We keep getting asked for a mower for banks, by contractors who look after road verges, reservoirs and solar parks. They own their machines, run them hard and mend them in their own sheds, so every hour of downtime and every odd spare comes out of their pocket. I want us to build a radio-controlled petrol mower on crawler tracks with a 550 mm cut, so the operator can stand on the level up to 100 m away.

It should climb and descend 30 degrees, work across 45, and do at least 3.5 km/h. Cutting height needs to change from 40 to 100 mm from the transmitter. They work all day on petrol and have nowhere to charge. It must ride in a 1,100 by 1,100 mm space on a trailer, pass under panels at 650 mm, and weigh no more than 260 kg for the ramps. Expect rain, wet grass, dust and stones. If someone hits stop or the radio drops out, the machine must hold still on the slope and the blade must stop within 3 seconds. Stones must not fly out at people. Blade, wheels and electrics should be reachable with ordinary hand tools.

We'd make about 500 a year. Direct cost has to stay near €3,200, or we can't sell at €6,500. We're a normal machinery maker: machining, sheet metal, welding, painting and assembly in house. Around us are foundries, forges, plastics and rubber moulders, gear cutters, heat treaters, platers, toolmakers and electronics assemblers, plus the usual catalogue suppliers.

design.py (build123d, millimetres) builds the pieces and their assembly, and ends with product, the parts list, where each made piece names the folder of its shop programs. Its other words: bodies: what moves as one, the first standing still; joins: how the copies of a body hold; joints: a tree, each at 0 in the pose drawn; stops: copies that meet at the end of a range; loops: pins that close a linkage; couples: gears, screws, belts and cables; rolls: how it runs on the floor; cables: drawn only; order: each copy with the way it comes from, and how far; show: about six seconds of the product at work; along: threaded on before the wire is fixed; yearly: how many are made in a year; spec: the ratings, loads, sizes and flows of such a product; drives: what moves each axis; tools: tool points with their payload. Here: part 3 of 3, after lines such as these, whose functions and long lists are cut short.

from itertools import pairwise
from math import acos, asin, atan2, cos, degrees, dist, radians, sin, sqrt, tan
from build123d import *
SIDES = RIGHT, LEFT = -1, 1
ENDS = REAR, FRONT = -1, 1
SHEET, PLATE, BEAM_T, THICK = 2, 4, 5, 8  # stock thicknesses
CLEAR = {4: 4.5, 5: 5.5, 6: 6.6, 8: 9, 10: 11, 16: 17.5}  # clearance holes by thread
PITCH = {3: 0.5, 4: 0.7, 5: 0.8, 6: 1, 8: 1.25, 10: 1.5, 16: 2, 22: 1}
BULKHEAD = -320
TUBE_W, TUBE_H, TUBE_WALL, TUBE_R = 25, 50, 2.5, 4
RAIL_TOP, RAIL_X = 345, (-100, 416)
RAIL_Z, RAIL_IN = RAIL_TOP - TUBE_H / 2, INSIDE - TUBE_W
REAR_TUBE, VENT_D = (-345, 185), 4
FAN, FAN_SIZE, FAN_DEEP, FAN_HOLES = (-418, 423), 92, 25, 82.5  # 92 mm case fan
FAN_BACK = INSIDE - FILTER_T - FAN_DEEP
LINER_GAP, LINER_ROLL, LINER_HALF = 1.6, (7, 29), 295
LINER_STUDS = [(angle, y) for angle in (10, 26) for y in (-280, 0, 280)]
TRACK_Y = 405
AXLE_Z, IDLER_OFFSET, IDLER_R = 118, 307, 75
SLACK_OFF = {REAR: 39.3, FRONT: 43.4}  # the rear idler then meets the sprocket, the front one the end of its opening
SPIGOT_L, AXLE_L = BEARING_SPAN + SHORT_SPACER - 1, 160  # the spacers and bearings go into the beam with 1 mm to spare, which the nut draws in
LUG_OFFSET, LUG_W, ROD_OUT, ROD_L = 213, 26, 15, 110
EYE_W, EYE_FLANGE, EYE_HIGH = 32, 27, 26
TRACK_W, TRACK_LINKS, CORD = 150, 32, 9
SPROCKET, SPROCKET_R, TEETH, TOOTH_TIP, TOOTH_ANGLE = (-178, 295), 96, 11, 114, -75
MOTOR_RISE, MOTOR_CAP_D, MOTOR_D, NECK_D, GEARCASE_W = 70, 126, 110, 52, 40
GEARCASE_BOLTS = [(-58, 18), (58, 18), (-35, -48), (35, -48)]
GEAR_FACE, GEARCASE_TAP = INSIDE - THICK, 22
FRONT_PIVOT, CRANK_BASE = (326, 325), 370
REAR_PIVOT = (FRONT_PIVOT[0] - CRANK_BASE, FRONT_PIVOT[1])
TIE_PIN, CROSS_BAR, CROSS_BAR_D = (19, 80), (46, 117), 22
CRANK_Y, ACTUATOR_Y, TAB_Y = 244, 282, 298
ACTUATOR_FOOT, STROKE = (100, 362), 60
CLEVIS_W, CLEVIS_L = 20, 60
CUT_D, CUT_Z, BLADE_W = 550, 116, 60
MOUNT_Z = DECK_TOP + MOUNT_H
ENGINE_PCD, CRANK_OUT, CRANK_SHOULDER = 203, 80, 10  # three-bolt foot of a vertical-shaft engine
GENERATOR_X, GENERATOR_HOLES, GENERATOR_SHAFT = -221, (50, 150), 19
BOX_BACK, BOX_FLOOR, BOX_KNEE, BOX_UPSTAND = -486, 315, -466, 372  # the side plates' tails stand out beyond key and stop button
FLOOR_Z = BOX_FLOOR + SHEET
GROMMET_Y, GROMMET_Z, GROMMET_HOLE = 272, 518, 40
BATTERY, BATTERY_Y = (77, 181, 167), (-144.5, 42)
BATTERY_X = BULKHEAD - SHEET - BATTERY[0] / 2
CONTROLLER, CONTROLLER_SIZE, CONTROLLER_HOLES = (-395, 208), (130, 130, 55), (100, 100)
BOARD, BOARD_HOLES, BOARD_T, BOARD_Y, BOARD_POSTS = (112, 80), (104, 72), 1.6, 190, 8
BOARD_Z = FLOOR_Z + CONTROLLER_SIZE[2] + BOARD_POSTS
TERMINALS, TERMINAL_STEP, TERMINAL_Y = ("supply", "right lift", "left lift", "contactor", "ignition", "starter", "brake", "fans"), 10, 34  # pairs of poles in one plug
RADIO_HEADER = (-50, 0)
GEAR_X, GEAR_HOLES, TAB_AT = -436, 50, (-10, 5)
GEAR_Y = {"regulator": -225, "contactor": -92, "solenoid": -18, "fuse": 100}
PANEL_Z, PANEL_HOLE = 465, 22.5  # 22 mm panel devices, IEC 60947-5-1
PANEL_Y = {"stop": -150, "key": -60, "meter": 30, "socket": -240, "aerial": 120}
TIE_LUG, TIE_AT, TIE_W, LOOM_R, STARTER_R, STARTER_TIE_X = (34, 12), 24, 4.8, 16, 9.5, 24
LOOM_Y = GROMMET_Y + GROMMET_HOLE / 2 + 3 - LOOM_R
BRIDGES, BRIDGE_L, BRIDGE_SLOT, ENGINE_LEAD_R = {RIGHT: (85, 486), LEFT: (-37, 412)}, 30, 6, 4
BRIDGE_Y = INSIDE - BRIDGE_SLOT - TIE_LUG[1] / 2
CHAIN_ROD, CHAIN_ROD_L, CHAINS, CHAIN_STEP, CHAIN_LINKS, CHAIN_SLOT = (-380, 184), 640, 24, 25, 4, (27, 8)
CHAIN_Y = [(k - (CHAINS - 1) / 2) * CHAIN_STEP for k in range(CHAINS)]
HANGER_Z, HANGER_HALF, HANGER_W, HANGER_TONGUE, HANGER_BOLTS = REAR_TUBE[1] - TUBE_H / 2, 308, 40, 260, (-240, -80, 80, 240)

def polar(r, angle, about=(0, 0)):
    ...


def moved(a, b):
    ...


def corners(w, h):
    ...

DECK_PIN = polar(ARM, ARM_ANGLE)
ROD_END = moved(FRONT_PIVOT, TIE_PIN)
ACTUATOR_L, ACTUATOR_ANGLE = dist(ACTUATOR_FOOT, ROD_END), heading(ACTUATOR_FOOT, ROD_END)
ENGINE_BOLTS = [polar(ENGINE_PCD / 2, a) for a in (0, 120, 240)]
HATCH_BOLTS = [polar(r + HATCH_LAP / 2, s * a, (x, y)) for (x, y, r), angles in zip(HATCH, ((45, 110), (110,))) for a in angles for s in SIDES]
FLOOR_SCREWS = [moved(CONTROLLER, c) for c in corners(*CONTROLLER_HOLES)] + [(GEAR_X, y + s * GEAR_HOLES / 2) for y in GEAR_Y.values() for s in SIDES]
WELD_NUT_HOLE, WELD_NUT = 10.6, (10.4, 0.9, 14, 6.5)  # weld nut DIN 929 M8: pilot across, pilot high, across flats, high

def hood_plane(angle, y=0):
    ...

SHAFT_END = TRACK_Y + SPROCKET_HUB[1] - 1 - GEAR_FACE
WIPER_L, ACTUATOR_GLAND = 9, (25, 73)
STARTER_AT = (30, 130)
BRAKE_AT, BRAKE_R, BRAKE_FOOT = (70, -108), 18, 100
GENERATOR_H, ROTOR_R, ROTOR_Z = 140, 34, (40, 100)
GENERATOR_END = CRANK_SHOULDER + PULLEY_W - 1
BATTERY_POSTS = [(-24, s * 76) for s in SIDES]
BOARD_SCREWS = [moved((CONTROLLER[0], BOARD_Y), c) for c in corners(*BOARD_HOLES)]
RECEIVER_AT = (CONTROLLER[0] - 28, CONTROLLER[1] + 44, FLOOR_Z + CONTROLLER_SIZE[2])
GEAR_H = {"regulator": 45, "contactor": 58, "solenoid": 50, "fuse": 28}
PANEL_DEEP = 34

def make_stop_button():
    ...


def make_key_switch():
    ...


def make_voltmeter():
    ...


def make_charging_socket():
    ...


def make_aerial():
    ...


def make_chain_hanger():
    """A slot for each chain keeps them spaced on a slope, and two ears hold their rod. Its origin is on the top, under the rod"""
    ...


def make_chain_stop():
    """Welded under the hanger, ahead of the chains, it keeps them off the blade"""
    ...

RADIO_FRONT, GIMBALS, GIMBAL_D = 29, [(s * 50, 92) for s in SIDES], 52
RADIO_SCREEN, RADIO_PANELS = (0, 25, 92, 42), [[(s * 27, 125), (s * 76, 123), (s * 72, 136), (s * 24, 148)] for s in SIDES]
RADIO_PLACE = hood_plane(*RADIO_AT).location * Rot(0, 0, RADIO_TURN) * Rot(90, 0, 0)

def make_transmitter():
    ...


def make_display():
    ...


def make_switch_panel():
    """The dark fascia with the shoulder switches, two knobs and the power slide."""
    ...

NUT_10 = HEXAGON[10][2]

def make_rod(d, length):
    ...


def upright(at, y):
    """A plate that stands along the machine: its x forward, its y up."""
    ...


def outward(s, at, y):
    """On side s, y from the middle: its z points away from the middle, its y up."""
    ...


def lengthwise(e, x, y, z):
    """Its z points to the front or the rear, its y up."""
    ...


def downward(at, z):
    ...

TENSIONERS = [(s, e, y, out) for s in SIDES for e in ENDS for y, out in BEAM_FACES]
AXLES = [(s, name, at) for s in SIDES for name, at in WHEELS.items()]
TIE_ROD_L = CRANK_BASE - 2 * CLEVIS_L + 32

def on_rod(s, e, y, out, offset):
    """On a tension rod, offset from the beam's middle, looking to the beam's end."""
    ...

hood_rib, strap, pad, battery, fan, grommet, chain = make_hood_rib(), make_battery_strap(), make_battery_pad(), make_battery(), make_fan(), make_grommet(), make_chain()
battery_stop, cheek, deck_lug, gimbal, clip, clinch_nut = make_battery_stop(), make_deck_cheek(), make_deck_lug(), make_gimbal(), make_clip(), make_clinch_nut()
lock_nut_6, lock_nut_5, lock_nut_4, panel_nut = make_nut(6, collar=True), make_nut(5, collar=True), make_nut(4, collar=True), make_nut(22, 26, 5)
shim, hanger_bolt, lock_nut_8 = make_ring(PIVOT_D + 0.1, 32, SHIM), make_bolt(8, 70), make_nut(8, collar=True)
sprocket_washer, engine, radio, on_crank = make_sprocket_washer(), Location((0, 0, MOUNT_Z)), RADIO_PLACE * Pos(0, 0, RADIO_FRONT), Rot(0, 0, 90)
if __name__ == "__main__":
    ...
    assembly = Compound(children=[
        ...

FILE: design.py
        lengthwise(REAR, BOX_BACK, PANEL_Y["stop"], PANEL_Z) * make_stop_button(),  # Stop button-1
        lengthwise(REAR, BOX_BACK, PANEL_Y["key"], PANEL_Z) * make_key_switch(),  # Key switch-1
        lengthwise(REAR, BOX_BACK, PANEL_Y["meter"], PANEL_Z) * make_voltmeter(),  # Voltmeter-1
        lengthwise(REAR, BOX_BACK, PANEL_Y["socket"], PANEL_Z) * make_charging_socket(),  # Charging socket-1
        lengthwise(REAR, BOX_BACK, PANEL_Y["aerial"], PANEL_Z) * make_aerial(),  # Aerial-1
        *[lengthwise(FRONT, BOX_BACK + SHEET, y, PANEL_Z) * panel_nut for y in PANEL_Y.values()],  # Panel nut
        Location((CHAIN_ROD[0], 0, HANGER_Z)) * make_chain_hanger(),  # Chain hanger-1
        lengthwise(FRONT, CHAIN_ROD[0] + (HANGER_W - PLATE) / 2, 0, HANGER_Z - PLATE) * make_chain_stop(),  # Chain stop-1
        *[downward((REAR_TUBE[0], y), HANGER_Z - PLATE) * hanger_bolt for y in HANGER_BOLTS],  # Hanger bolt
        *[Location((REAR_TUBE[0], y, HANGER_Z + TUBE_H)) * lock_nut_8 for y in HANGER_BOLTS],  # Hanger lock nut
        outward(LEFT, CHAIN_ROD, CHAIN_ROD_L / 2) * make_rod(8, CHAIN_ROD_L),  # Chain rod-1
        *[outward(s, CHAIN_ROD, HANGER_HALF) * lock_nut_8 for s in SIDES],  # Chain rod nut
        *[upright(CHAIN_ROD, y) * chain for y in CHAIN_Y],  # Chain

        RADIO_PLACE * make_transmitter(),  # Transmitter-1
        *[radio * Pos(*at) * gimbal for at in GIMBALS],  # Gimbal
        radio * Pos(*RADIO_SCREEN[:2]) * make_display(),  # Display-1
        radio * make_switch_panel(),  # Switch panel-1
    ])


# ---------------------------------------------------------------- product

def copies(name, *numbers):
    return [f"{name}-{n}" for n in numbers]


def every(name, count):
    return copies(name, *range(1, count + 1))


def made(name, material, finish, **more):
    return {name: {"folder": name.lower().replace(" ", "_"), "material": material, "finish": finish, **more}}


def part_of(unit, finish, material, grams, threads=()):
    return {"bought": unit, "finish": finish, "material": material, "grams": grams, "threads": list(threads)}


def thread(d, start, end, male=False):
    return {"male": male, "d": d, "pitch": PITCH[d], "from": list(start), "to": list(end)}


def put(names, way=None, travel=None, **more):
    return {"put": names if isinstance(names, list) else [names], **({"from": list(way), "travel": travel} if way else {}), **more}


def axis_at(name, on, moves, at, y=0, **more):
    return {"name": name, "type": "hinge", "on": on, "moves": moves, "at": [at[0], y, at[1]], "axis": [0, 1, 0], **more}


def pin_at(a, b, at, y):
    return {"between": [a, b], "at": [at[0], y, at[1]], "axis": [0, 1, 0]}


YELLOW, BLACK, ZINC, DARK, ALLOY = "#ecbc08 paint", "black paint", "zinc steel", "black plastic", "aluminium"
S235, S355, DC01, C45, A380 = "mild steel S235", "structural steel S355", "steel DC01", "steel C45", "aluminium A380"
GEARMOTOR = "brushless gear motor 24 V 1000 W, 4000 rpm, with Hall sensors, 38:1 spur gearbox and spring brake"
ACTUATOR = "linear actuator 24 V 1500 N, stroke 60, self-locking lead screw with limit switches"
ENGINE = "petrol engine: four-stroke motor 224 cc 5 kW, vertical shaft, governed to 3000 rpm, with automatic choke, 24 V starter, and spring flywheel brake with ignition cut-out and 24 V release"
GENERATOR = "permanent-magnet generator 28 V 1200 W"
BEARING = "sealed ball bearing 6204-2RS, 20 x 47 x 14"
RADIO = "radio transmitter 2.4 GHz, 8 channels"
UP, DOWN, AHEAD, ASTERN = (0, 0, 1), (0, 0, -1), (1, 0, 0), (-1, 0, 0)
SIDE = {RIGHT: "right", LEFT: "left"}
gear_threads = [thread(5, (0, s * GEAR_HOLES / 2, 0), (0, s * GEAR_HOLES / 2, 11.5)) for s in SIDES]
panel_thread = [thread(22, (0, 0, 0), (0, 0, -16), True)]

pieces = {
    **made("Side plate", S355, YELLOW), **made("Rail cap", S235, YELLOW), **made("Beam web", S235, YELLOW), **made("Tie lug", S235, YELLOW),
    **made("Doubler", S235, YELLOW), **made("Hood rest", S235, YELLOW), **made("Lid ledge", S235, YELLOW), **made("Tie bridge", S235, YELLOW),
    **made("Top rail", S235, YELLOW), **made("Frame rail", S235, YELLOW),
    **made("Front tube", S235, YELLOW), **made("Rear tube", S235, YELLOW), **made("Track beam", S235, YELLOW),
    **made("Rear gusset", S235, YELLOW), **made("Front gusset", S235, YELLOW), **made("Tension lug", S235, YELLOW), **made("Actuator ear", S235, YELLOW),
    **made("Box tray", DC01, YELLOW), **made("Battery stop", S235, YELLOW), **made("Box lid", DC01, YELLOW), **made("Hood", DC01, YELLOW), **made("Hood liner", DC01, YELLOW), **made("Hood rib", S235, YELLOW),
    **made("Sprocket", "ductile iron", BLACK), **made("Sprocket washer", S235, ZINC), **made("Idler", C45, ZINC), **made("Middle wheel", C45, ZINC),
    **made("Short spacer", S235, ZINC), **made("Long spacer", C45, ZINC), **made("Tension eye", S235, "blackened steel"),
    **made("Rear crank", S235, BLACK), **made("Front crank", S235, BLACK), **made("Crank tab", S235, BLACK), **made("Cross bar", S235, BLACK), **made("Crank hub", S235, BLACK),
    **made("Pivot sleeve", C45, ZINC), **made("Short pin", C45, ZINC), **made("Long pin", C45, ZINC),
    **made("Deck plate", S235, BLACK), **made("Shroud", S235, BLACK), **made("Deck cheek", S235, BLACK), **made("Deck lug", S235, BLACK),
    **made("Deflector", S235, BLACK), **made("Belt cover", DC01, BLACK),
    **made("Front flap", "rubber EPDM", "black rubber"), **made("Flap strip", S235, ZINC), **made("Engine mount", S235, BLACK), **made("Generator cover", DC01, "grey paint"),
    **made("Engine pulley", C45, ZINC), **made("Generator pulley", C45, ZINC), **made("Blade adapter", C45, ZINC), **made("Blade", "alloy steel 42CrMo4", BLACK),
    **made("Nut bar", S235, ZINC), **made("Chain hanger", S235, ZINC), **made("Chain stop", S235, ZINC), **made("Battery strap", DC01, ZINC), **made("Battery pad", "foam", "black rubber"), **made("Relay board", "FR4", "green plastic"),
    "Track": part_of("rubber track 150 x 60 x 32 with steel links and cords", "#484848 rubber", "rubber NR", 13000),
    "Gearbox": part_of(GEARMOTOR, ALLOY, A380, 3800, [thread(8, (*at, 0), (*at, -GEARCASE_TAP)) for at in GEARCASE_BOLTS]),
    "Drive motor": part_of(GEARMOTOR, BLACK, S235, 4800),
    "Output shaft": part_of(GEARMOTOR, "steel", "alloy steel 42CrMo4", 690, [thread(10, (0, 0, SHAFT_END), (0, 0, SHAFT_END - 30))]),
    "Actuator": part_of(ACTUATOR, ALLOY, "aluminium 6063-T6", 650),
    "Actuator motor": part_of(ACTUATOR, "#4c5560 paint", S235, 480),
    "Actuator wiper": part_of(ACTUATOR, DARK, "PA6", 5),
    "Actuator ram": part_of(ACTUATOR, "stainless steel", "stainless steel 304", 220),
    "Engine block": part_of(ENGINE, "dark grey paint", A380, 11100, [thread(10, (*at, 0), (*at, 22)) for at in ENGINE_BOLTS]),
    "Engine cowl": part_of(ENGINE, DARK, "PA6-GF30", 1700),
    "Fuel tank": part_of(ENGINE, DARK, "HDPE", 1500),
    "Air filter": part_of(ENGINE, "dark grey plastic", "PP", 450),
    "Carburettor": part_of(ENGINE, ALLOY, A380, 300),
    "Silencer": part_of(ENGINE, "blackened steel", DC01, 900),
    "Starter motor": part_of(ENGINE, BLACK, S235, 1200),
    "Blade brake": part_of(ENGINE, BLACK, S235, 400),
    "Crankshaft": part_of(ENGINE, "steel", "alloy steel 42CrMo4", 790, [thread(10, (0, 0, CRANK_OUT), (0, 0, CRANK_OUT - 30))]),
    "Generator": part_of(GENERATOR, ALLOY, A380, 4300),
    "Generator rotor": part_of(GENERATOR, "steel", C45, 1950, [thread(6, (0, 0, GENERATOR_END), (0, 0, GENERATOR_END - 18))]),
    "Belt": part_of("cogged V-belt AX26, 13 x 8, 660 inside", "black rubber", "rubber CR", 78),
    "Bush": part_of("wrapped bronze bush ISO 3547 22 x 25 x 20, greased", "bronze", "phosphor bronze", 19),
    "Shim": part_of("support washer DIN 988 S 22 x 32 x 2", ZINC, "spring steel", 7),
    "Clevis": part_of("clevis DIN 71752 G 10 x 40", "brass", S235, 110, [thread(10, (CLEVIS_L, 0, 0), (CLEVIS_L - 20, 0, 0))]),
    "Chain": part_of("welded chain DIN 763 6 x 42, four links", ZINC, S235, 107),
    "Fan": part_of("fan 92 x 25, 24 V 3 W", DARK, "PBT-GF30", 95),
    "Fan filter": part_of("mesh filter for a 92 mm fan", DARK, "PA6", 8),
    "Lid seal": part_of("self-adhesive EPDM sponge strip 8 x 3", "black rubber", "foam", 1),

    "Grommet": part_of("rubber grommet 40 x 32", "black rubber", "rubber EPDM", 6),
    "Battery": part_of("sealed lead-acid battery 12 V 20 Ah", DARK, "ABS", 6200),
    "Controller": part_of("dual brushless motor controller 24 V, 2 x 70 A, with ramps, brake outputs and radio inputs", "light grey paint", A380, 1100,
                          [thread(5, (*at, 0), (*at, 12)) for at in corners(*CONTROLLER_HOLES)]
                          + [thread(3, (x - CONTROLLER[0], y - CONTROLLER[1], BOARD_Z - FLOOR_Z), (x - CONTROLLER[0], y - CONTROLLER[1], CONTROLLER_SIZE[2])) for x, y in BOARD_SCREWS]),
    "Receiver": part_of("radio receiver 2.4 GHz, 8 channels, 5 V", DARK, "ABS", 15),
    "Regulator": part_of("rectifier-regulator 28 V 50 A, with a shunt input that limits the charging current to 6 A", ALLOY, A380, 400, gear_threads),
    "Contactor": part_of("contactor 24 V 150 A", DARK, "PA6-GF30", 350, gear_threads),
    "Starter solenoid": part_of("starter solenoid 24 V 100 A", "brass", DC01, 200, gear_threads),
    "Fuse holder": part_of("fuse holder with 125 A main fuse and current shunt between its studs, and 10 A control and charging fuses on its tabs", DARK, "PA6-GF30", 80, gear_threads),
    "Stop button": part_of("emergency stop switch 22 mm, latching, 24 V 10 A", "red plastic", "PA6", 60, panel_thread),
    "Key switch": part_of("key switch 22 mm, 24 V 10 A", "chrome", "zinc", 70, panel_thread),
    "Voltmeter": part_of("panel voltmeter 22 mm, 24 V", DARK, "PC", 20, panel_thread),
    "Charging socket": part_of("charging socket 22 mm, 24 V 10 A", "chrome", "zinc", 35, panel_thread),
    "Aerial": part_of("panel aerial 2.4 GHz, 22 mm", DARK, "ASA", 25, panel_thread),
    "Hood nut": part_of("weld nut DIN 929 M8", "steel", S235, 5, [thread(8, (0, 0, WELD_NUT[3] - WELD_NUT[1]), (0, 0, -WELD_NUT[1]))]),
    "Liner stud": part_of("weld stud ISO 13918 PT M5 x 12", "copper", S235, 2, [thread(5, (0, 0, 12), (0, 0, 1.5), True)]),
    **{name: part_of("cable tie 4.8 x 200", DARK, "PA6", 1) for name in ("Loom tie", "Lead tie", "Engine lead tie")},
    "Panel nut": part_of("panel nut M22 x 1", ZINC, "brass C360", 8, [thread(22, (0, 0, 0), (0, 0, 5))]),
    "Transmitter": part_of(RADIO, "white plastic", "ABS", 520),
    "Gimbal": part_of(RADIO, DARK, "ABS", 35),
    "Display": part_of(RADIO, "#77705a plastic", "PC", 30),
    "Switch panel": part_of(RADIO, "#45505c plastic", "ABS", 30),
    "Bearing inner ring": part_of(BEARING, "steel", "bearing steel 100Cr6", 33), "Bearing outer ring": part_of(BEARING, "steel", "bearing steel 100Cr6", 73),
    "Tension rod": {"bought": f"ROD M10x{ROD_L}", "finish": "blackened steel"}, "Tie rod": {"bought": f"ROD M10x{TIE_ROD_L}"}, "Chain rod": {"bought": f"ROD M8x{CHAIN_ROD_L}"},
    "Blade washer": part_of("washer ISO 7093 M10", ZINC, S235, 12),
    **{name: {"bought": standard, "finish": "stainless steel"} for name, standard in (("Hood screw", "ISO7380 M8x16"), ("Fan screw", "ISO7380 M4x40"))},
    "Pulley washer": part_of("mudguard washer 6.4 x 25 x 2", ZINC, S235, 8),
    # Bolts in tapped holes, and the axle nuts, are set with medium thread-locking fluid; other nuts have a nylon insert or a jam nut.
    # The M16 axle and pivot nuts clamp thin spacers and sleeves, and are tightened to 80 N m, no more.
    **{name: {"bought": standard} for standard, names in {
        "CLINCH M6": ["Clinch nut", "Cover nut", "Hatch nut"], "ISO7380 M6x10": ["Lid screw"], "ISO7380 M6x12": ["Strap screw"], "ISO7380 M3x6": ["Board screw"],
        "ISO4017 M5x12": ["Floor bolt"], "ISO4017 M6x12": ["Cover bolt", "Hatch bolt"], "ISO4017 M6x16": ["Pulley bolt"], "ISO4017 M6x20": ["Flap bolt"],
        "ISO4017 M8x16": ["Drive bolt"], "ISO4017 M8x30": ["Gearbox bolt", "Generator bolt"], "ISO4017 M8x70": ["Hanger bolt"], f"ISO4017 M16x{AXLE_L}": ["Axle"],
        "ISO4017 M10x20": ["Engine bolt"], "ISO4017 M10x25": ["Sprocket bolt", "Mount bolt"], "ISO4017 M10x45": ["Blade bolt"], "ISO4017 M16x110": ["Pivot bolt"],
        "ISO4032 M10": ["Tension nut", "Tension lock nut", "Clevis nut"], "ISO4032 M16": ["Axle nut"], "ISO7040 M8": ["Hanger lock nut", "Chain rod nut"],
        "ISO10511 M4": ["Fan nut"], "ISO7040 M5": ["Liner nut"], "ISO7040 M6": ["Strap nut", "Flap nut"], "ISO7040 M10": ["Mount nut"], "ISO7040 M16": ["Pivot nut"],
        "ISO7089 M8": ["Generator washer", "Liner spacer"], "ISO7089 M10": ["Pin washer"], "ISO7089 M16": ["Axle washer", "Pivot washer"], "DIN6799 8": ["Clip"]}.items() for name in names},
}

ENGINE_PARTS = ["Engine block-1", "Engine cowl-1", "Fuel tank-1", "Air filter-1", "Carburettor-1", "Silencer-1", "Starter motor-1", "Blade brake-1"]
RADIO_PARTS = ["Transmitter-1", *every("Gimbal", 2), "Display-1", "Switch panel-1"]
PANEL_DEVICES = ["Stop button-1", "Key switch-1", "Voltmeter-1", "Charging socket-1", "Aerial-1"]
FLOOR_UNITS = ["Controller-1", "Regulator-1", "Contactor-1", "Starter solenoid-1", "Fuse holder-1"]
HATCH_FIXINGS, HATCH_NUTS = every("Hatch bolt", len(HATCH_BOLTS)), every("Hatch nut", len(HATCH_BOLTS))

bodies = {
    "frame": ["Side plate-1"],
    "front cranks": [*every("Front crank", 2), *every("Crank tab", 2), "Cross bar-1", *copies("Crank hub", 3, 4), *copies("Bush", 3, 4), *every("Long pin", 2), *copies("Clip", 9, 10)],
    "deck": ["Deck plate-1", "Shroud-1", *every("Deck cheek", 2), *every("Deck lug", 4), "Front flap-1", "Flap strip-1", *every("Flap bolt", 4), *every("Flap nut", 4), "Engine mount-1",
             *every("Mount bolt", 4), *every("Mount nut", 4), *ENGINE_PARTS, *every("Engine bolt", 3), "Generator-1", *every("Generator bolt", 4), "Belt-1",
             *every("Generator washer", 4), *every("Nut bar", 2), *every("Cover nut", 4), "Deflector-1", "Belt cover-1", *HATCH_FIXINGS, *HATCH_NUTS,
             "Generator cover-1", *every("Cover bolt", 4), *every("Short pin", 4), *every("Clip", 4), *every("Pin washer", 8)],
    "blade": ["Crankshaft-1", "Engine pulley-1", "Blade adapter-1", "Blade-1", "Blade washer-1", "Blade bolt-1", *every("Drive bolt", 2)],
    "generator rotor": ["Generator rotor-1", "Generator pulley-1", "Pulley washer-1", "Pulley bolt-1"],
}
joints = [
    # The actuators' stroke limits all the hinges of the lift: the cranks turn 43 degrees, and the cut goes from 116 down to 30.
    axis_at("front cranks", "frame", "front cranks", FRONT_PIVOT),
    axis_at("deck", "front cranks", "deck", moved(FRONT_PIVOT, DECK_PIN)),
    {"name": "blade", "type": "hinge", "on": "deck", "moves": "blade", "at": [0, 0, MOUNT_Z], "axis": DOWN},
    {"name": "generator", "type": "hinge", "on": "deck", "moves": "generator rotor", "at": [GENERATOR_X, 0, MOUNT_Z], "axis": DOWN},
]
couples = [{"follows": "generator", "drive": "blade", "between": ["Generator pulley-1", "Engine pulley-1"], "belt": "Belt-1"}]
# The flywheel brake's 6 N m and the engine's drag of 2 stop 0.05 kg m2 from 3000 rpm in 2 s.
# A track motor gives 2.4 N m: 83 at the sprocket, at 4.2 km/h. A bank of 30 degrees takes 69 N m, one of 45 takes 92, for a short time.
# The aim is 30 degrees up and down, and 45 across, where grip needs spikes that are not drawn yet.
# The controller ramps at 1 m/s2, under half of what lifts the nose on 30 degrees. The track brakes are set to slip at 69 N m at the sprocket, to be tested.
drives = [{"joint": "blade", "by": ["Engine block-1", "Crankshaft-1"], "rated": 14, "peak": 15, "speed": 18000, "brake": True}]
joins, loops, stops = [], [], []
frame_steps = [put("Rear tube-1")]
hood_steps = [put("Hood-1")]
crank_steps = [put("Cross bar-1")]
fit_drives, fit_wheels, fit_cranks, fit_links, fit_box, fit_covers = [], [], [], [], [], []

for n, s in enumerate(SIDES, 1):
    side, out, inw, m = SIDE[s], (0, s, 0), (0, -s, 0), n + 2
    plate, beam, rail = f"Side plate-{n}", f"Track beam-{n}", f"Frame rail-{n}"
    gussets, fours, fives = [f"Rear gusset-{n}", f"Front gusset-{n}"], range(4 * n - 3, 4 * n + 1), range(5 * n - 4, 5 * n + 1)
    rests, ledge = copies("Hood rest", 2 * n - 1, 2 * n), f"Lid ledge-{n}"
    bodies[f"{side} sprocket"] = [f"{name}-{n}" for name in ("Sprocket", "Output shaft", "Sprocket washer", "Sprocket bolt")]
    bodies[f"{side} rear crank"] = [f"Rear crank-{n}", f"Crank hub-{n}", f"Bush-{n}"]
    bodies[f"{side} tie rod"] = [f"Tie rod-{n}", *copies("Clevis", 2 * n - 1, 2 * n), *copies("Clevis nut", 2 * n - 1, 2 * n), f"Short pin-{n + 4}", f"Clip-{n + 4}"]
    bodies[f"{side} actuator"] = [f"Actuator-{n}", f"Actuator motor-{n}", f"Actuator wiper-{n}", f"Short pin-{n + 6}", f"Clip-{n + 6}"]
    bodies[f"{side} ram"] = [f"Actuator ram-{n}"]
    lift = "lift" if s == RIGHT else "left lift"
    joints += [axis_at(f"{side} drive", "frame", f"{side} sprocket", SPROCKET, s * TRACK_Y),
               axis_at(f"{side} rear crank", "frame", f"{side} rear crank", REAR_PIVOT, s * CRANK_Y),
               axis_at(f"{side} tie rod", "front cranks", f"{side} tie rod", ROD_END, s * CRANK_Y),
               axis_at(f"{side} actuator", "frame", f"{side} actuator", ACTUATOR_FOOT, s * ACTUATOR_Y),
               {"name": lift, "type": "slide", "on": f"{side} actuator", "moves": f"{side} ram", "at": [ROD_END[0], s * ACTUATOR_Y, ROD_END[1]],
                "axis": [cos(radians(ACTUATOR_ANGLE)), 0, sin(radians(ACTUATOR_ANGLE))], "range": [-STROKE, 0]}]
    loops += [pin_at(f"{side} ram", "front cranks", ROD_END, s * ACTUATOR_Y),
              pin_at(f"{side} tie rod", f"{side} rear crank", moved(REAR_PIVOT, TIE_PIN), s * CRANK_Y),
              pin_at(f"{side} rear crank", "deck", moved(REAR_PIVOT, DECK_PIN), s * CRANK_Y)]
    stops += [{"joint": lift, "at": at, "between": [f"Actuator ram-{n}", f"Actuator-{n}"]} for at in (-STROKE, 0)]
    drives += [{"joint": f"{side} drive", "by": [f"Gearbox-{n}", f"Output shaft-{n}"], "rated": 83, "peak": 120, "speed": 630, "brake": True},
               {"joint": lift, "by": [f"Actuator-{n}", f"Actuator ram-{n}"], "rated": 1500, "peak": 1500, "speed": 6, "brake": True}]

    # MIG fillet welds; the hood's nuts are projection welded
    joins += [[a, b, "weld"] for a, b in [
        *[(plate, other) for other in ("Rear tube-1", "Box tray-1", f"Top rail-{n}", rail, beam, *gussets, f"Doubler-{n}", *rests, ledge, f"Tie bridge-{n}")],
        *[(beam, other) for other in gussets + copies("Tension lug", *fours)],
        (rail, "Front tube-1"), (rail, f"Actuator ear-{n}"), (rail, f"Rail cap-{n}"), (beam, f"Beam web-{n}"), ("Box tray-1", f"Tie lug-{n}"), (f"Hood rib-{n}", "Hood-1"),
        (f"Front crank-{n}", "Cross bar-1"), (f"Crank tab-{n}", "Cross bar-1"), (f"Front crank-{n}", f"Crank hub-{m}"), (f"Rear crank-{n}", f"Crank hub-{n}"),
        (f"Deck cheek-{n}", "Deck plate-1"), *[(lug, "Deck plate-1") for lug in copies("Deck lug", n, m)], *[(f"Tension eye-{k}", f"Tension rod-{k}") for k in fours]]]
    joins += [[f"Bush-{k}", f"Crank hub-{k}", "press"] for k in (n, m)]
    joins += [[nut, f"Hood rib-{n}", "weld"] for nut in copies("Hood nut", *fives)]
    joins += [[f"Grommet-{n}", "Box tray-1", "snap"], [f"Battery pad-{n}", f"Battery strap-{n}", "glue"], [f"Lid seal-{n}", ledge, "glue"], [f"Loom tie-{n}", f"Tie lug-{n}", "tie"]]

    frame_steps += [{"group": f"{side} plate", "steps": [put(plate), put(f"Doubler-{n}", inw, 20)]}, put(f"@{side} plate", out, 40),
                    put([f"Top rail-{n}", rail], UP, 320), put(f"Actuator ear-{n}", UP, 300), put(f"Rail cap-{n}", AHEAD, 50), put([*rests, f"Tie bridge-{n}"], inw, 20),
                    {"group": f"{side} beam", "steps": [put(beam), put([f"Beam web-{n}", *copies("Tension lug", *fours)], DOWN, 80)]}, put(f"@{side} beam", out, 60), put(gussets, out, 160)]
    hood_steps += [{"group": f"{side} rib", "steps": [put(f"Hood rib-{n}"), put(copies("Hood nut", *fives), inw, 10)]}, put(f"@{side} rib", out, 30)]
    crank_steps += [{"group": f"{side} front crank", "steps": [put(f"Front crank-{n}"), put(f"Crank hub-{m}", out, 30)]}, put(f"@{side} front crank", out, 80), put(f"Crank tab-{n}", out, 30)]
    fit_drives += [put([f"{name}-{n}" for name in ("Gearbox", "Drive motor", "Output shaft")], path=[[0, -s * 135, 0], [0, 0, 400]]), put(copies("Gearbox bolt", *fours), out, 30),
                   put(f"Sprocket-{n}", out, 60), put(f"Sprocket washer-{n}", out, 30), put(f"Sprocket bolt-{n}", out, 40)]
    for k in fours:
        way = (TENSIONERS[k - 1][1], 0, 0)
        fit_wheels += [{"group": f"tensioner {k}", "steps": [put(f"Tension eye-{k}"), put(f"Tension rod-{k}", (-way[0], 0, 0), 20), put(f"Tension nut-{k}", (-way[0], 0, 0), 60)]},
                       put(f"@tensioner {k}", path=[[60 * way[0], 0, 0], [0, 0, -80]]), put(f"Tension lock nut-{k}", (-way[0], 0, 0), 40)]
    fit_cranks += [{"group": f"{side} rear crank", "steps": [put(f"Rear crank-{n}"), put(f"Crank hub-{n}", out, 30), put(f"Bush-{n}", inw, 50)]}, put(f"@{side} rear crank", DOWN, 400),
                   put(copies("Shim", 2 * n, 2 * m), DOWN, 60), put(copies("Pivot sleeve", n, m), inw, 80), put(copies("Shim", 2 * n - 1, 2 * m - 1), inw, 20),
                   put(copies("Pivot bolt", n, m), out, 120), put(copies("Pivot washer", n, m), inw, 40), put(copies("Pivot nut", n, m), inw, 40)]
    tie = [put(f"Tie rod-{n}"), *[put(f"{name}-{2 * n - 1 + k}", (e, 0, 0), 40) for name in ("Clevis nut", "Clevis") for k, e in enumerate(ENDS)]]
    fit_links += [put(copies("Pin washer", 2 * n - 1, 2 * m - 1), ASTERN, 30), put(copies("Short pin", n, m), inw, 30), put(copies("Pin washer", 2 * n, 2 * m), out, 8), put(copies("Clip", n, m), UP, 20),
                  {"group": f"{side} tie rod", "steps": tie}, put(f"@{side} tie rod", UP, 250), put(f"Short pin-{n + 4}", inw, 30),
                  put([f"Actuator-{n}", f"Actuator motor-{n}", f"Actuator wiper-{n}", f"Actuator ram-{n}"], UP, 250),
                  put(f"Short pin-{n + 6}", inw, 70), put(f"Long pin-{n}", inw, 85), put(copies("Clip", n + 4, n + 6, n + 8), UP, 20)]
    fit_box += [put(f"Grommet-{n}", AHEAD, 20), *[put(f"{name}-{n}", path=[[0, -s * 12, 0], [0, 0, 220]]) for name in ("Fan filter", "Fan")],
                put(copies("Fan screw", *fours), out, 45), put(copies("Fan nut", *fours), inw, 15), put(f"Lid seal-{n}", (-1, 0, 1), 30)]
    fit_covers += [put(copies("Hood screw", *fives), out, 20)]

NUT_RUN = 360 * (IDLER_OFFSET - EYE_FLANGE - LUG_OFFSET - THICK / 2 - NUT_10) / PITCH[10]
EYE_SWING = degrees((CLEAR[10] - 10) / 2 / (IDLER_OFFSET - LUG_OFFSET + THICK / 2))  # until it is clamped, an eye turns on the axle as far as its rod can in the lug
for k, (s, name, at) in enumerate(AXLES, 1):
    n, out, inw, body = 1 + (s == LEFT), (0, s, 0), (0, -s, 0), f"{SIDE[s]} {name}"
    disc = f"Middle wheel-{n}" if name == "middle wheel" else f"Idler-{k - n + 1}"
    near, far = ([f"Bearing inner ring-{j}", f"Bearing outer ring-{j}"] for j in (2 * k - 1, 2 * k))
    bodies[body] = [disc, near[1], far[1]]
    carrier = "frame"
    if name != "middle wheel":
        # Backing off two nuts lets the axle slide in. It also slides 23 out, as the track wears; the track is drawn at one length
        e = REAR if "rear" in name else FRONT
        carrier, rods = body.replace("idler", "tensioner"), [j for j, t in enumerate(TENSIONERS, 1) if t[:2] == (s, e)]
        sides = {f"{carrier} {'outer' if TENSIONERS[j - 1][3] > 0 else 'inner'}": j for j in rods}
        bodies[carrier] = [f"Axle-{k}", f"Long spacer-{k}", near[0], far[0], *copies("Short spacer", 2 * k - 1, 2 * k), f"Axle nut-{k}"]
        joints.append({"name": carrier, "type": "slide", "on": "frame", "moves": carrier, "at": [at[0], s * TRACK_Y, at[1]], "axis": [-e, 0, 0], "range": [0, SLACK_OFF[e]],
                       "after": {f"{place} nut": NUT_RUN for place in sides}, "holds_by": [f"Long spacer-{k}", f"Track beam-{n}"]})
        stops += [{"joint": carrier, "at": 0, "between": [f"Tension lock nut-{rods[1]}", f"Tension lug-{rods[1]}"]},
                  {"joint": carrier, "at": SLACK_OFF[e], "between": [disc, f"Sprocket-{n}" if e == REAR else f"Track beam-{n}"]}]
        for (place, j), clamp in zip(sides.items(), (f"Axle-{k}", f"Axle nut-{k}")):
            eye, nut = f"{place} eye", f"{place} nut"
            bodies[eye], bodies[nut] = [f"{piece}-{j}" for piece in ("Tension eye", "Tension rod", "Tension lock nut")], [f"Tension nut-{j}"]
            joints += [axis_at(eye, carrier, eye, at, s * TENSIONERS[j - 1][2], range=[-EYE_SWING, EYE_SWING], holds_by=[clamp, f"Tension eye-{j}"]),
                       {"name": nut, "type": "screw", "on": eye, "moves": nut, "at": list(on_rod(*TENSIONERS[j - 1], LUG_OFFSET).position), "axis": [e, 0, 0],
                        "pitch": PITCH[10], "range": [0, NUT_RUN]}]
    joints.append(axis_at(body, carrier, body, at, s * TRACK_Y))
    joins += [[ring, disc, "press"] for ring in (near[1], far[1])]
    couples.append({"follows": body, "drive": f"{SIDE[s]} drive", "between": [disc, f"Sprocket-{n}"], "belt": f"Track-{n}"})
    fit_wheels += [{"group": body, "steps": [put(disc), put(near, inw, 30), put(f"Long spacer-{k}", inw, 80), put(f"Short spacer-{2 * k - 1}", out, 60), put(far, out, 40),
                                             put(f"Short spacer-{2 * k}", out, 20)]}, put(f"@{body}", DOWN, 200),
                   *([put(f"Axle washer-{2 * n - 1}", inw, 30)] if name == "middle wheel" else []), put(f"Axle-{k}", inw, 180),
                   *([put(f"Axle washer-{2 * n}", out, 30)] if name == "middle wheel" else []), put(f"Axle nut-{k}", out, 30)]

joins += [["Shroud-1", "Deck plate-1", "weld"], ["Deflector-1", "Deck plate-1", "weld"], *[[nut, "Deck plate-1", "press"] for nut in HATCH_NUTS],
          ["Tie lug-3", "Frame rail-2", "weld"], ["Lead tie-1", "Tie lug-3", "tie"], ["Transmitter-1", "Hood-1", "rests"],
          ["Engine lead tie-1", "Tie bridge-1", "tie"], ["Lead tie-2", "Tie bridge-2", "tie"],
          ["Receiver-1", "Controller-1", "glue"],  # double-sided foam tape
          *[[nut, "Box tray-1", "press"] for nut in every("Clinch nut", 5)], *[[nut, "Engine mount-1", "press"] for nut in every("Cover nut", 4)],
          *[[stop, "Box tray-1", "weld"] for stop in every("Battery stop", 3)],
          *[[stud, "Hood-1", "weld"] for stud in every("Liner stud", len(LINER_STUDS))]]  # stud welds

joins += [["Chain stop-1", "Chain hanger-1", "weld"], *[[copy, "Chain rod-1", "linked"] for copy in every("Chain", CHAINS)]]
fit_curtain = [{"group": "curtain", "steps": [put("Chain hanger-1"), put("Chain stop-1", DOWN, 80), *[put(every("Chain", CHAINS)[k::2], DOWN, 50) for k in range(2)], put("Chain rod-1", (0, LEFT, 0), CHAIN_ROD_L),
                                              *[put(f"Chain rod nut-{n}", (0, s, 0), 20) for n, s in enumerate(SIDES, 1)]]},
               put("@curtain", DOWN, 120), put(every("Hanger bolt", len(HANGER_BOLTS)), DOWN, 80), put(every("Hanger lock nut", len(HANGER_BOLTS)), UP, 25)]


def on_studs(name):
    return [put(f"{name}-{k}", -hood_plane(*at).z_dir, 20) for k, at in enumerate(LINER_STUDS, 1)]


order = [
    *frame_steps, put("Front tube-1", UP, 320), put("Tie lug-3", DOWN, 180),
    {"group": "tray", "steps": [put("Box tray-1"), put("Clinch nut-1", ASTERN, 10), put(copies("Clinch nut", 2, 3, 4, 5), AHEAD, 10),
                                put(every("Battery stop", 3), UP, 300), put(every("Tie lug", 2), ASTERN, 40)]}, put("@tray", ASTERN, 250),
    put("Lid ledge-1", (0, LEFT, 0), 20), put("Lid ledge-2", (0, RIGHT, 0), 20),
    *fit_drives, *fit_wheels,
    {"group": "front cranks", "steps": [*crank_steps, put("Bush-3", (0, LEFT, 0), 50), put("Bush-4", (0, RIGHT, 0), 50)]}, put("@front cranks", UP, 350), *fit_cranks,
    {"group": "power unit", "steps": [
        put("Engine mount-1"), put(copies("Cover nut", 1, 2), (0, LEFT, 0), 10), put(copies("Cover nut", 3, 4), (0, RIGHT, 0), 10),
        put(["Generator-1", "Generator rotor-1"], UP, 50), put(every("Nut bar", 2), DOWN, 50), put(every("Generator washer", 4), UP, 140), put(every("Generator bolt", 4), UP, 160),
        put([*ENGINE_PARTS, "Crankshaft-1"], UP, 250), put(every("Engine bolt", 3), DOWN, 50), put(["Engine pulley-1", "Generator pulley-1"], DOWN, 80),
        put("Pulley washer-1", DOWN, 20), put("Pulley bolt-1", DOWN, 30), put("Belt-1", in_place="wound"),  # laid on with the generator slid forward
        put("Generator cover-1", UP, 320), put(copies("Cover bolt", 1, 2), (0, RIGHT, 0), 20), put(copies("Cover bolt", 3, 4), (0, LEFT, 0), 20)]},
    {"group": "deck", "steps": [
        put("Deck plate-1"), put("Shroud-1", DOWN, 20), put(["Deflector-1", *every("Deck cheek", 2)], DOWN, 80), put(every("Deck lug", 4), UP, 20), put(HATCH_NUTS, UP, 10),
        put("Front flap-1", DOWN, 70), put("Flap strip-1", DOWN, 70), put(every("Flap bolt", 4), AHEAD, 25), put(every("Flap nut", 4), ASTERN, 15),
        put("@power unit", UP, 150), put(every("Mount bolt", 4), UP, 30), put(every("Mount nut", 4), DOWN, 30),
        put("Belt cover-1", DOWN, 80), put(HATCH_FIXINGS, DOWN, 20),
        put("Blade adapter-1", DOWN, 90), put("Blade-1", DOWN, 40), put("Blade washer-1", DOWN, 20), put(["Blade bolt-1", *every("Drive bolt", 2)], DOWN, 60)]},
    put("@deck", DOWN, 480), *fit_links,
    put(every("Track", 2), in_place="wound"),  # levered on with the idlers slid in
    *fit_curtain,
    *fit_box, put(FLOOR_UNITS, UP, 300), put(every("Floor bolt", len(FLOOR_SCREWS)), DOWN, 20),
    put(["Relay board-1", "Receiver-1"], UP, 230), put(every("Board screw", 4), UP, 20),
    put(every("Battery", 2), path=[[-12, 0, 0], [0, 0, 300]]),
    *[step for n in (1, 2) for step in ({"group": f"strap {n}", "steps": [put(f"Battery strap-{n}"), put(f"Battery pad-{n}", DOWN, 200)]}, put(f"@strap {n}", UP, 300))],
    put(copies("Strap screw", 1, 3), AHEAD, 20), put(copies("Strap screw", 2, 4), DOWN, 20), put(copies("Strap nut", 1, 3), ASTERN, 15), put(copies("Strap nut", 2, 4), UP, 15),
    put([*every("Loom tie", 2), *every("Lead tie", 2), "Engine lead tie-1"], in_place="tied"),
    {"group": "lid", "steps": [put("Box lid-1"), put(PANEL_DEVICES, ASTERN, 45), put(every("Panel nut", len(PANEL_Y)), AHEAD, 40)]}, put("@lid", UP, 280),
    put("Lid screw-1", AHEAD, 20), put(copies("Lid screw", 2, 3, 4, 5), ASTERN, 20),
    {"group": "hood", "steps": [*hood_steps, *on_studs("Liner stud"), *on_studs("Liner spacer"),
                                put("Hood liner-1", -hood_plane(sum(LINER_ROLL) / 2).z_dir, 250), *on_studs("Liner nut")]}, put("@hood", UP, 320), *fit_covers,
    put(RADIO_PARTS, UP, 60),
]


def lead(d, finish, *points):
    """A cable through points (x, y, z) on the frame, or (body, x, y, z)."""
    named = [p if isinstance(p[0], str) else ("frame", *p) for p in points]
    spots = [Vector(p[1:]) for p in named]
    ways = [(b - a).normalized() for a, b in pairwise(spots)]
    return {"d": d, "finish": finish, "through": [[p[0], list(p[1:]), list((a + b).normalized())] for p, a, b in zip(named, [ways[0], *ways], [*ways, ways[-1]])]}


def above(at, high):
    """The points by which a cable rises from a terminal."""
    return [at, (at[0], at[1], at[2] + high)]


def post(n, s):
    return BATTERY_X + BATTERY_POSTS[0][0], BATTERY_Y[n] + s * BATTERY_POSTS[1][1], FLOOR_Z + BATTERY[2] + 5


def stud(unit, s):
    return GEAR_X, GEAR_Y[unit] + 12 * s, FLOOR_Z + GEAR_H[unit] + 8


def tab(unit, s):
    return GEAR_X + TAB_AT[0], GEAR_Y[unit] + s * TAB_AT[1], FLOOR_Z + GEAR_H[unit] + 8


def port(k):
    return CONTROLLER[0] - CONTROLLER_SIZE[0] / 2 - 8, CONTROLLER[1] - 51 + 17 * k, FLOOR_Z + 40


def terminal(name, pole=0):
    return CONTROLLER[0] + (TERMINALS.index(name) - (len(TERMINALS) - 1) / 2) * TERMINAL_STEP + 2.5 * pole, BOARD_Y + TERMINAL_Y, BOARD_Z + BOARD_T


def behind(device, pole=0):
    return BOX_BACK + PANEL_DEEP, PANEL_Y[device] + 5 * pole, PANEL_Z


def grommet_way(s, dy, dz):
    """Through the cable tie, which takes the pull, and out through the grommet."""
    return [(x, s * (y + dy), GROMMET_Z + dz) for x, y in ((BULKHEAD - SHEET - TIE_AT, LOOM_Y), (BULKHEAD - SHEET, GROMMET_Y))]


def over_bridge(s, high):
    """Along the side plate and through the cable tie on its bridge."""
    x, z = BRIDGES[s]
    return [(x + k * BRIDGE_L / 2, s * BRIDGE_Y, z + PLATE / 2 + high) for k in (-1, 0, 1)]


def down_rail(e):
    """Down the left rail and through the cable tie, to a loop that follows the deck."""
    return [(STARTER_TIE_X + e * STARTER_R / 2, RAIL_IN + TUBE_R - STARTER_R, z) for z in (RAIL_TOP, RAIL_TOP - TUBE_H, RAIL_TOP - TUBE_H - TIE_AT)]


def actuator_gland(s):
    x, z = polar(ACTUATOR_GLAND[1], ACTUATOR_ANGLE + 90, polar(ACTUATOR_GLAND[0], ACTUATOR_ANGLE, ACTUATOR_FOOT))
    return f"{SIDE[s]} actuator", x, s * ACTUATOR_Y, z


def fan_tab(s, pole):
    return FAN[0] + 32 + 1.5 * pole, s * FAN_BACK, FAN[1] + 33


RED, BLUE, LOOM = "red rubber", "blue rubber", "black rubber"
MOTOR_TOP = SPROCKET[1] + MOTOR_RISE + MOTOR_D / 2 - 2
TRUNK, BRANCH, PHASES, WINDING = 10, 9, 15, 13  # across cables of 25, 16, 3 x 10 and 3 x 6 mm2, all for 125 deg C
# 24 V bus: two 12 V 20 Ah batteries in series. The generator gives up to 43 A (35 A a phase, which its magnets limit) through the regulator.
#   The regulator reads the shunt beside the main fuse, and holds what goes into the batteries to 6 A. The socket takes a mains charger (10 A fuse).
#   125 A fuse > contactor > controller > two drive motors, 47 A rated and 70 A peak each (three phases in one cable); Hall sensors and
#   brake, 0.8 A, in a second cable to each motor. 125 A fuse > solenoid > starter motor, 60 A, with a return from the engine block.
# 24 V control rail, 10 A fuse > key switch > stop button > relay board: two actuators of 2.5 A, contactor coil 0.3 A, solenoid coil 1 A,
#   blade brake's release 1 A, two fans of 0.13 A, voltmeter. Without this rail, or without radio, the contactor opens, the track brakes close
#   and the board earths the ignition. The blade brake then closes too, as it does if its lead breaks or the plug is off, and earths the magneto at the engine.
# 5 V rail, 0.1 A, from the relay board: receiver. Its pulses go to the controller (speed, steering) and to the board (lift, run, start).
#   Its aerial is outside the steel box. The leads to the lid end in push-on plugs; a loom is drawn as one cable, whatever its cores
cables = [
    lead(TRUNK, LOOM, post(0, 1), post(1, -1)),
    lead(TRUNK, RED, post(1, 1), (-418, 111, 486), (-446, 106, 466), (-460, 111, 409), stud("fuse", 1)),
    lead(TRUNK, RED, stud("fuse", -1), (-428, 50, 396), (-421, -39, 409), stud("contactor", 1)),
    lead(TRUNK, RED, *above(stud("contactor", -1), 30), (-415, -79, 479), (-420, 65, 470), (-460, 148, 434), *above(port(0), 20)[::-1]),
    lead(TRUNK, LOOM, post(0, -1), (-402, -190, 503), (-425, -130, 508), (-427, 119, 504), (-455, 171, 458), *above(port(1), 30)[::-1]),
    lead(BRANCH, RED, stud("regulator", 1), (-414, -160, 385), (-408, -20, 386), (-416, 58, 384), stud("fuse", -1)),
    lead(BRANCH, LOOM, stud("regulator", -1), (-445, -240, 463), (-427, -231, 485), post(0, -1)),
    lead(BRANCH, RED, stud("fuse", -1), (-447, 65, 379), (-447, 32, 389), stud("solenoid", 1)),
    lead(3, RED, *above(tab("fuse", -1), 14), (-458, 76, 392), (-460, 30, 416), (-442, -40, 455), behind("key", 1)),
    lead(3, RED, behind("key", -1), (-434, -84, 458), (-434, -126, 458), behind("stop", 1)),
    lead(3, RED, behind("stop", -1), (-434, -149, 481), (-445, -100, 493), (-446, 151, 490), (-436, 210, 459), *above(terminal("supply", -1), 30)[::-1]),
    lead(3, LOOM, *above(terminal("supply", 1), 25), (-440, 205, 425), (-458, 178, 392), port(1)),
    lead(3, RED, behind("socket", 1), (-438, -215, 448), (-462, -130, 436), (-464, 60, 430), (-450, 100, 400), *above(tab("fuse", 1), 15)[::-1]),
    lead(3, LOOM, behind("socket", -1), (-436, -252, 445), (-440, -248, 395), stud("regulator", -1)),
    lead(3, BLUE, *above(tab("regulator", 1), 12), (-455, -203, 409), (-468, 30, 390), (-458, 100, 372), (GEAR_X + TAB_AT[0], GEAR_Y["fuse"] + 18, FLOOR_Z + GEAR_H["fuse"])),
    lead(3, BLUE, *above(terminal("contactor", -1), 40), (-412, 190, 445), (-446, 100, 440), (-452, -60, 436), *above(tab("contactor", 1), 20)[::-1]),
    lead(3, RED, *above(terminal("contactor", 1), 40), (-408, 188, 450), (-450, 100, 445), (-457, -70, 442), *above(tab("contactor", -1), 20)[::-1]),
    lead(3, BLUE, *above(terminal("starter", -1), 35), (-400, 175, 436), (-445, 90, 430), (-448, 0, 420), *above(tab("solenoid", -1), 20)[::-1]),
    lead(3, LOOM, *above(terminal("starter", 1), 35), (-399, 172, 431), (-447, 92, 426), (-451, 9, 413), *above(tab("solenoid", 1), 15)[::-1]),
    lead(2, RED, *above(terminal("fans", -1), 45), (-395, 165, 458), (-428, 60, 452), behind("meter", -1)),
    lead(2, LOOM, *above(terminal("fans", 1), 45), (-394, 164, 461), (-432, 64, 456), behind("meter", 1)),
    lead(2, RED, *above(terminal("fans", -1), 45), (-378, 255, 454), fan_tab(LEFT, -1)),
    lead(2, LOOM, *above(terminal("fans", 1), 45), (-372, 255, 454), fan_tab(LEFT, 1)),
    lead(2, RED, *above(terminal("fans", -1), 45), (-347, 149, 540), (-348, -200, 540), (-378, -255, 480), fan_tab(RIGHT, -1)),
    lead(2, LOOM, *above(terminal("fans", 1), 45), (-344, 150, 540), (-344, -200, 540), (-372, -255, 480), fan_tab(RIGHT, 1)),
    lead(2.5, LOOM, *above((RECEIVER_AT[0] - 15, RECEIVER_AT[1] - 6, RECEIVER_AT[2] + 10), 22), (-444, 222, 424), *above((CONTROLLER[0] + RADIO_HEADER[0], BOARD_Y + RADIO_HEADER[1], BOARD_Z + BOARD_T), 22)[::-1]),
    lead(2.5, LOOM, *above((RECEIVER_AT[0] - 15, RECEIVER_AT[1] + 6, RECEIVER_AT[2] + 10), 14), (-453, 262, 410), *above(port(6), 36)[::-1]),
    lead(2, LOOM, *above((RECEIVER_AT[0] + 18, RECEIVER_AT[1], RECEIVER_AT[2] + 14), 25), (-415, 225, 466), (-432, 140, 465), behind("aerial")),
    lead(PHASES, LOOM, *above(port(2), 40), (-459, 188, 472), (-404, 128, 533), (-442, -212, 531), (-425, -264, 526), (-380, -287, 520), *grommet_way(RIGHT, 7, 0),
         (-285, -270, 514), (-236, -248, 509), (-197, -239, 483), (SPROCKET[0], -232, MOTOR_TOP)),
    lead(6, LOOM, *above(port(3), 40), (-452, 204, 490), (-392, 150, 548), (-388, -190, 519), (-377, -266, 504), *grommet_way(RIGHT, 0, -11.5),
         (-251, -244, 503), (-192, -195, 452), (SPROCKET[0], -190, MOTOR_TOP)),
    lead(PHASES, LOOM, *above(port(4), 40), (-470, 255, 465), (-430, 287, 499), (-375, 286, 517), *grommet_way(LEFT, 7, 0), (-256, 263, 514), (-199, 257, 476), (SPROCKET[0], 232, MOTOR_TOP)),
    lead(6, LOOM, *above(port(5), 40), (-451, 262, 465), (-413, 282, 486), *grommet_way(LEFT, 2, -11.5), (-253, 256, 502), (-191, 202, 452), (SPROCKET[0], 190, MOTOR_TOP)),
    lead(5, LOOM, *above(terminal("right lift"), 60), (-394, 152, 521), (-388, -178, 549), (-392, -273, 547), *grommet_way(RIGHT, 3, 12),
         (-243, -285, 526), (-93, -297, 491), (-15, -298, 474), (69, -295, 476), (97, -285, 464), actuator_gland(RIGHT)),
    lead(5, LOOM, *above(terminal("left lift"), 60), (-394, 272, 538), *grommet_way(LEFT, 3, 12), (-224, 298, 527), (-104, 298, 455), (40, 298, 466), (91, 288, 464), actuator_gland(LEFT)),
    lead(3, LOOM, *above(terminal("ignition"), 60), (-372, 150, 532), (-362, -170, 536), (-369, -266, 533), *grommet_way(RIGHT, -8, 10.5),
         (-244, -277, 518), (-93, -290, 495), (-16, -292, 484), *over_bridge(RIGHT, 1.5), (146, -290, 489), (168, -262, 488), (148, -230, 484),
         ("deck", 110, -205, 440), ("deck", 108, -130, 330), ("deck", 100, -42, 320)),
    lead(5, LOOM, *above(terminal("brake"), 60), (-366, 147, 540), (-377, -170, 546), (-380, -269, 545), *grommet_way(RIGHT, -3, 11),
         (-239, -276, 533), (-93, -292, 500), (-16, -294, 490), *over_bridge(RIGHT, 5.5), (145, -294, 496), (170, -266, 499), (139, -228, 502), ("deck", 91, -209, 436), ("deck", 76, -165, 360),
         ("deck", BRAKE_AT[0], BRAKE_AT[1] - BRAKE_R, MOUNT_Z + BRAKE_FOOT + 30)),
    lead(WINDING, LOOM, *above((GEAR_X + 14, GEAR_Y["regulator"], FLOOR_Z + GEAR_H["regulator"]), 40), (-426, -257, 466), (-394, -276, 505), *grommet_way(RIGHT, -7.5, 0),
         (-288, -259, 506), (-248, -266, 462), (-262, -279, 361), (-285, -222, 328),  # a loop that follows the deck, too short to reach belt or blade
         ("deck", -303, -102, 425), ("deck", -278, -55, 422), ("deck", GENERATOR_X - 10, -25, MOUNT_Z + GENERATOR_H)),
    lead(BRANCH, RED, *above(stud("solenoid", -1), 50), (-413, 23, 517), (-417, 172, 503), (-402, 250, 517), (-371, 271, 514), *grommet_way(LEFT, -7, -5),
         (-248, 248, 517), (-160, 268, 484), (-90, 290, 438), *over_bridge(LEFT, 1.5 * STARTER_R), (16, 294, 408),
         *down_rail(FRONT), (24, 282, 200), (30, 234, 187), ("deck", 24, 172, 313), ("deck", STARTER_AT[0], STARTER_AT[1] + 30, 330)),
    lead(BRANCH, LOOM, post(0, -1), (-374, -189, 498), (-372, -107, 511), (-358, 122, 554), (-408, 235, 534), (-383, 268, 525), *grommet_way(LEFT, -7, 5),
         (-240, 238, 527), (-160, 254, 478), (-90, 286, 427), *over_bridge(LEFT, 0.5 * STARTER_R), (8, 294, 402),
         *down_rail(REAR), (15, 247, 186), ("deck", -19, 144, 254), ("deck", -30, 93, 265)),
]

product = {
    "name": "Remote-controlled crawler mower, 550 mm cut",
    "yearly": 500,
    "pieces": pieces,
    "bodies": bodies,
    "joins": joins,
    "joints": joints,
    "loops": loops,
    "stops": stops,
    "couples": couples,
    "drives": drives,
    "tools": [{"on": "Blade-1", "at": [0, 0, CUT_Z], "payload_kg": 0}],
    "rolls": {"along": [1, 0, 0], "wheels": []},
    "cables": cables,
    "order": order,
    "show": [{"move": {"lift": -STROKE, "blade": 1440}, "seconds": 1.5},
             {"move": {"blade": 3600, "right drive": 270, "left drive": 270, "roll": radians(270) * (SPROCKET_R + CORD)}, "seconds": 2, "steady": True},
             {"move": {"lift": 0, "blade": 4680}, "seconds": 1.5},
             {"move": {"blade": 5760, "right drive": 0, "left drive": 0, "roll": 0}, "seconds": 1.5}],
    "spec": {"size": [960, 960, None], "grams": 230000, "volts": 24,
             "loads": [{"joint": "right drive", "newton_metres": 120}, {"joint": "left drive", "newton_metres": 120}, {"joint": "blade", "newton_metres": 15}]},
}
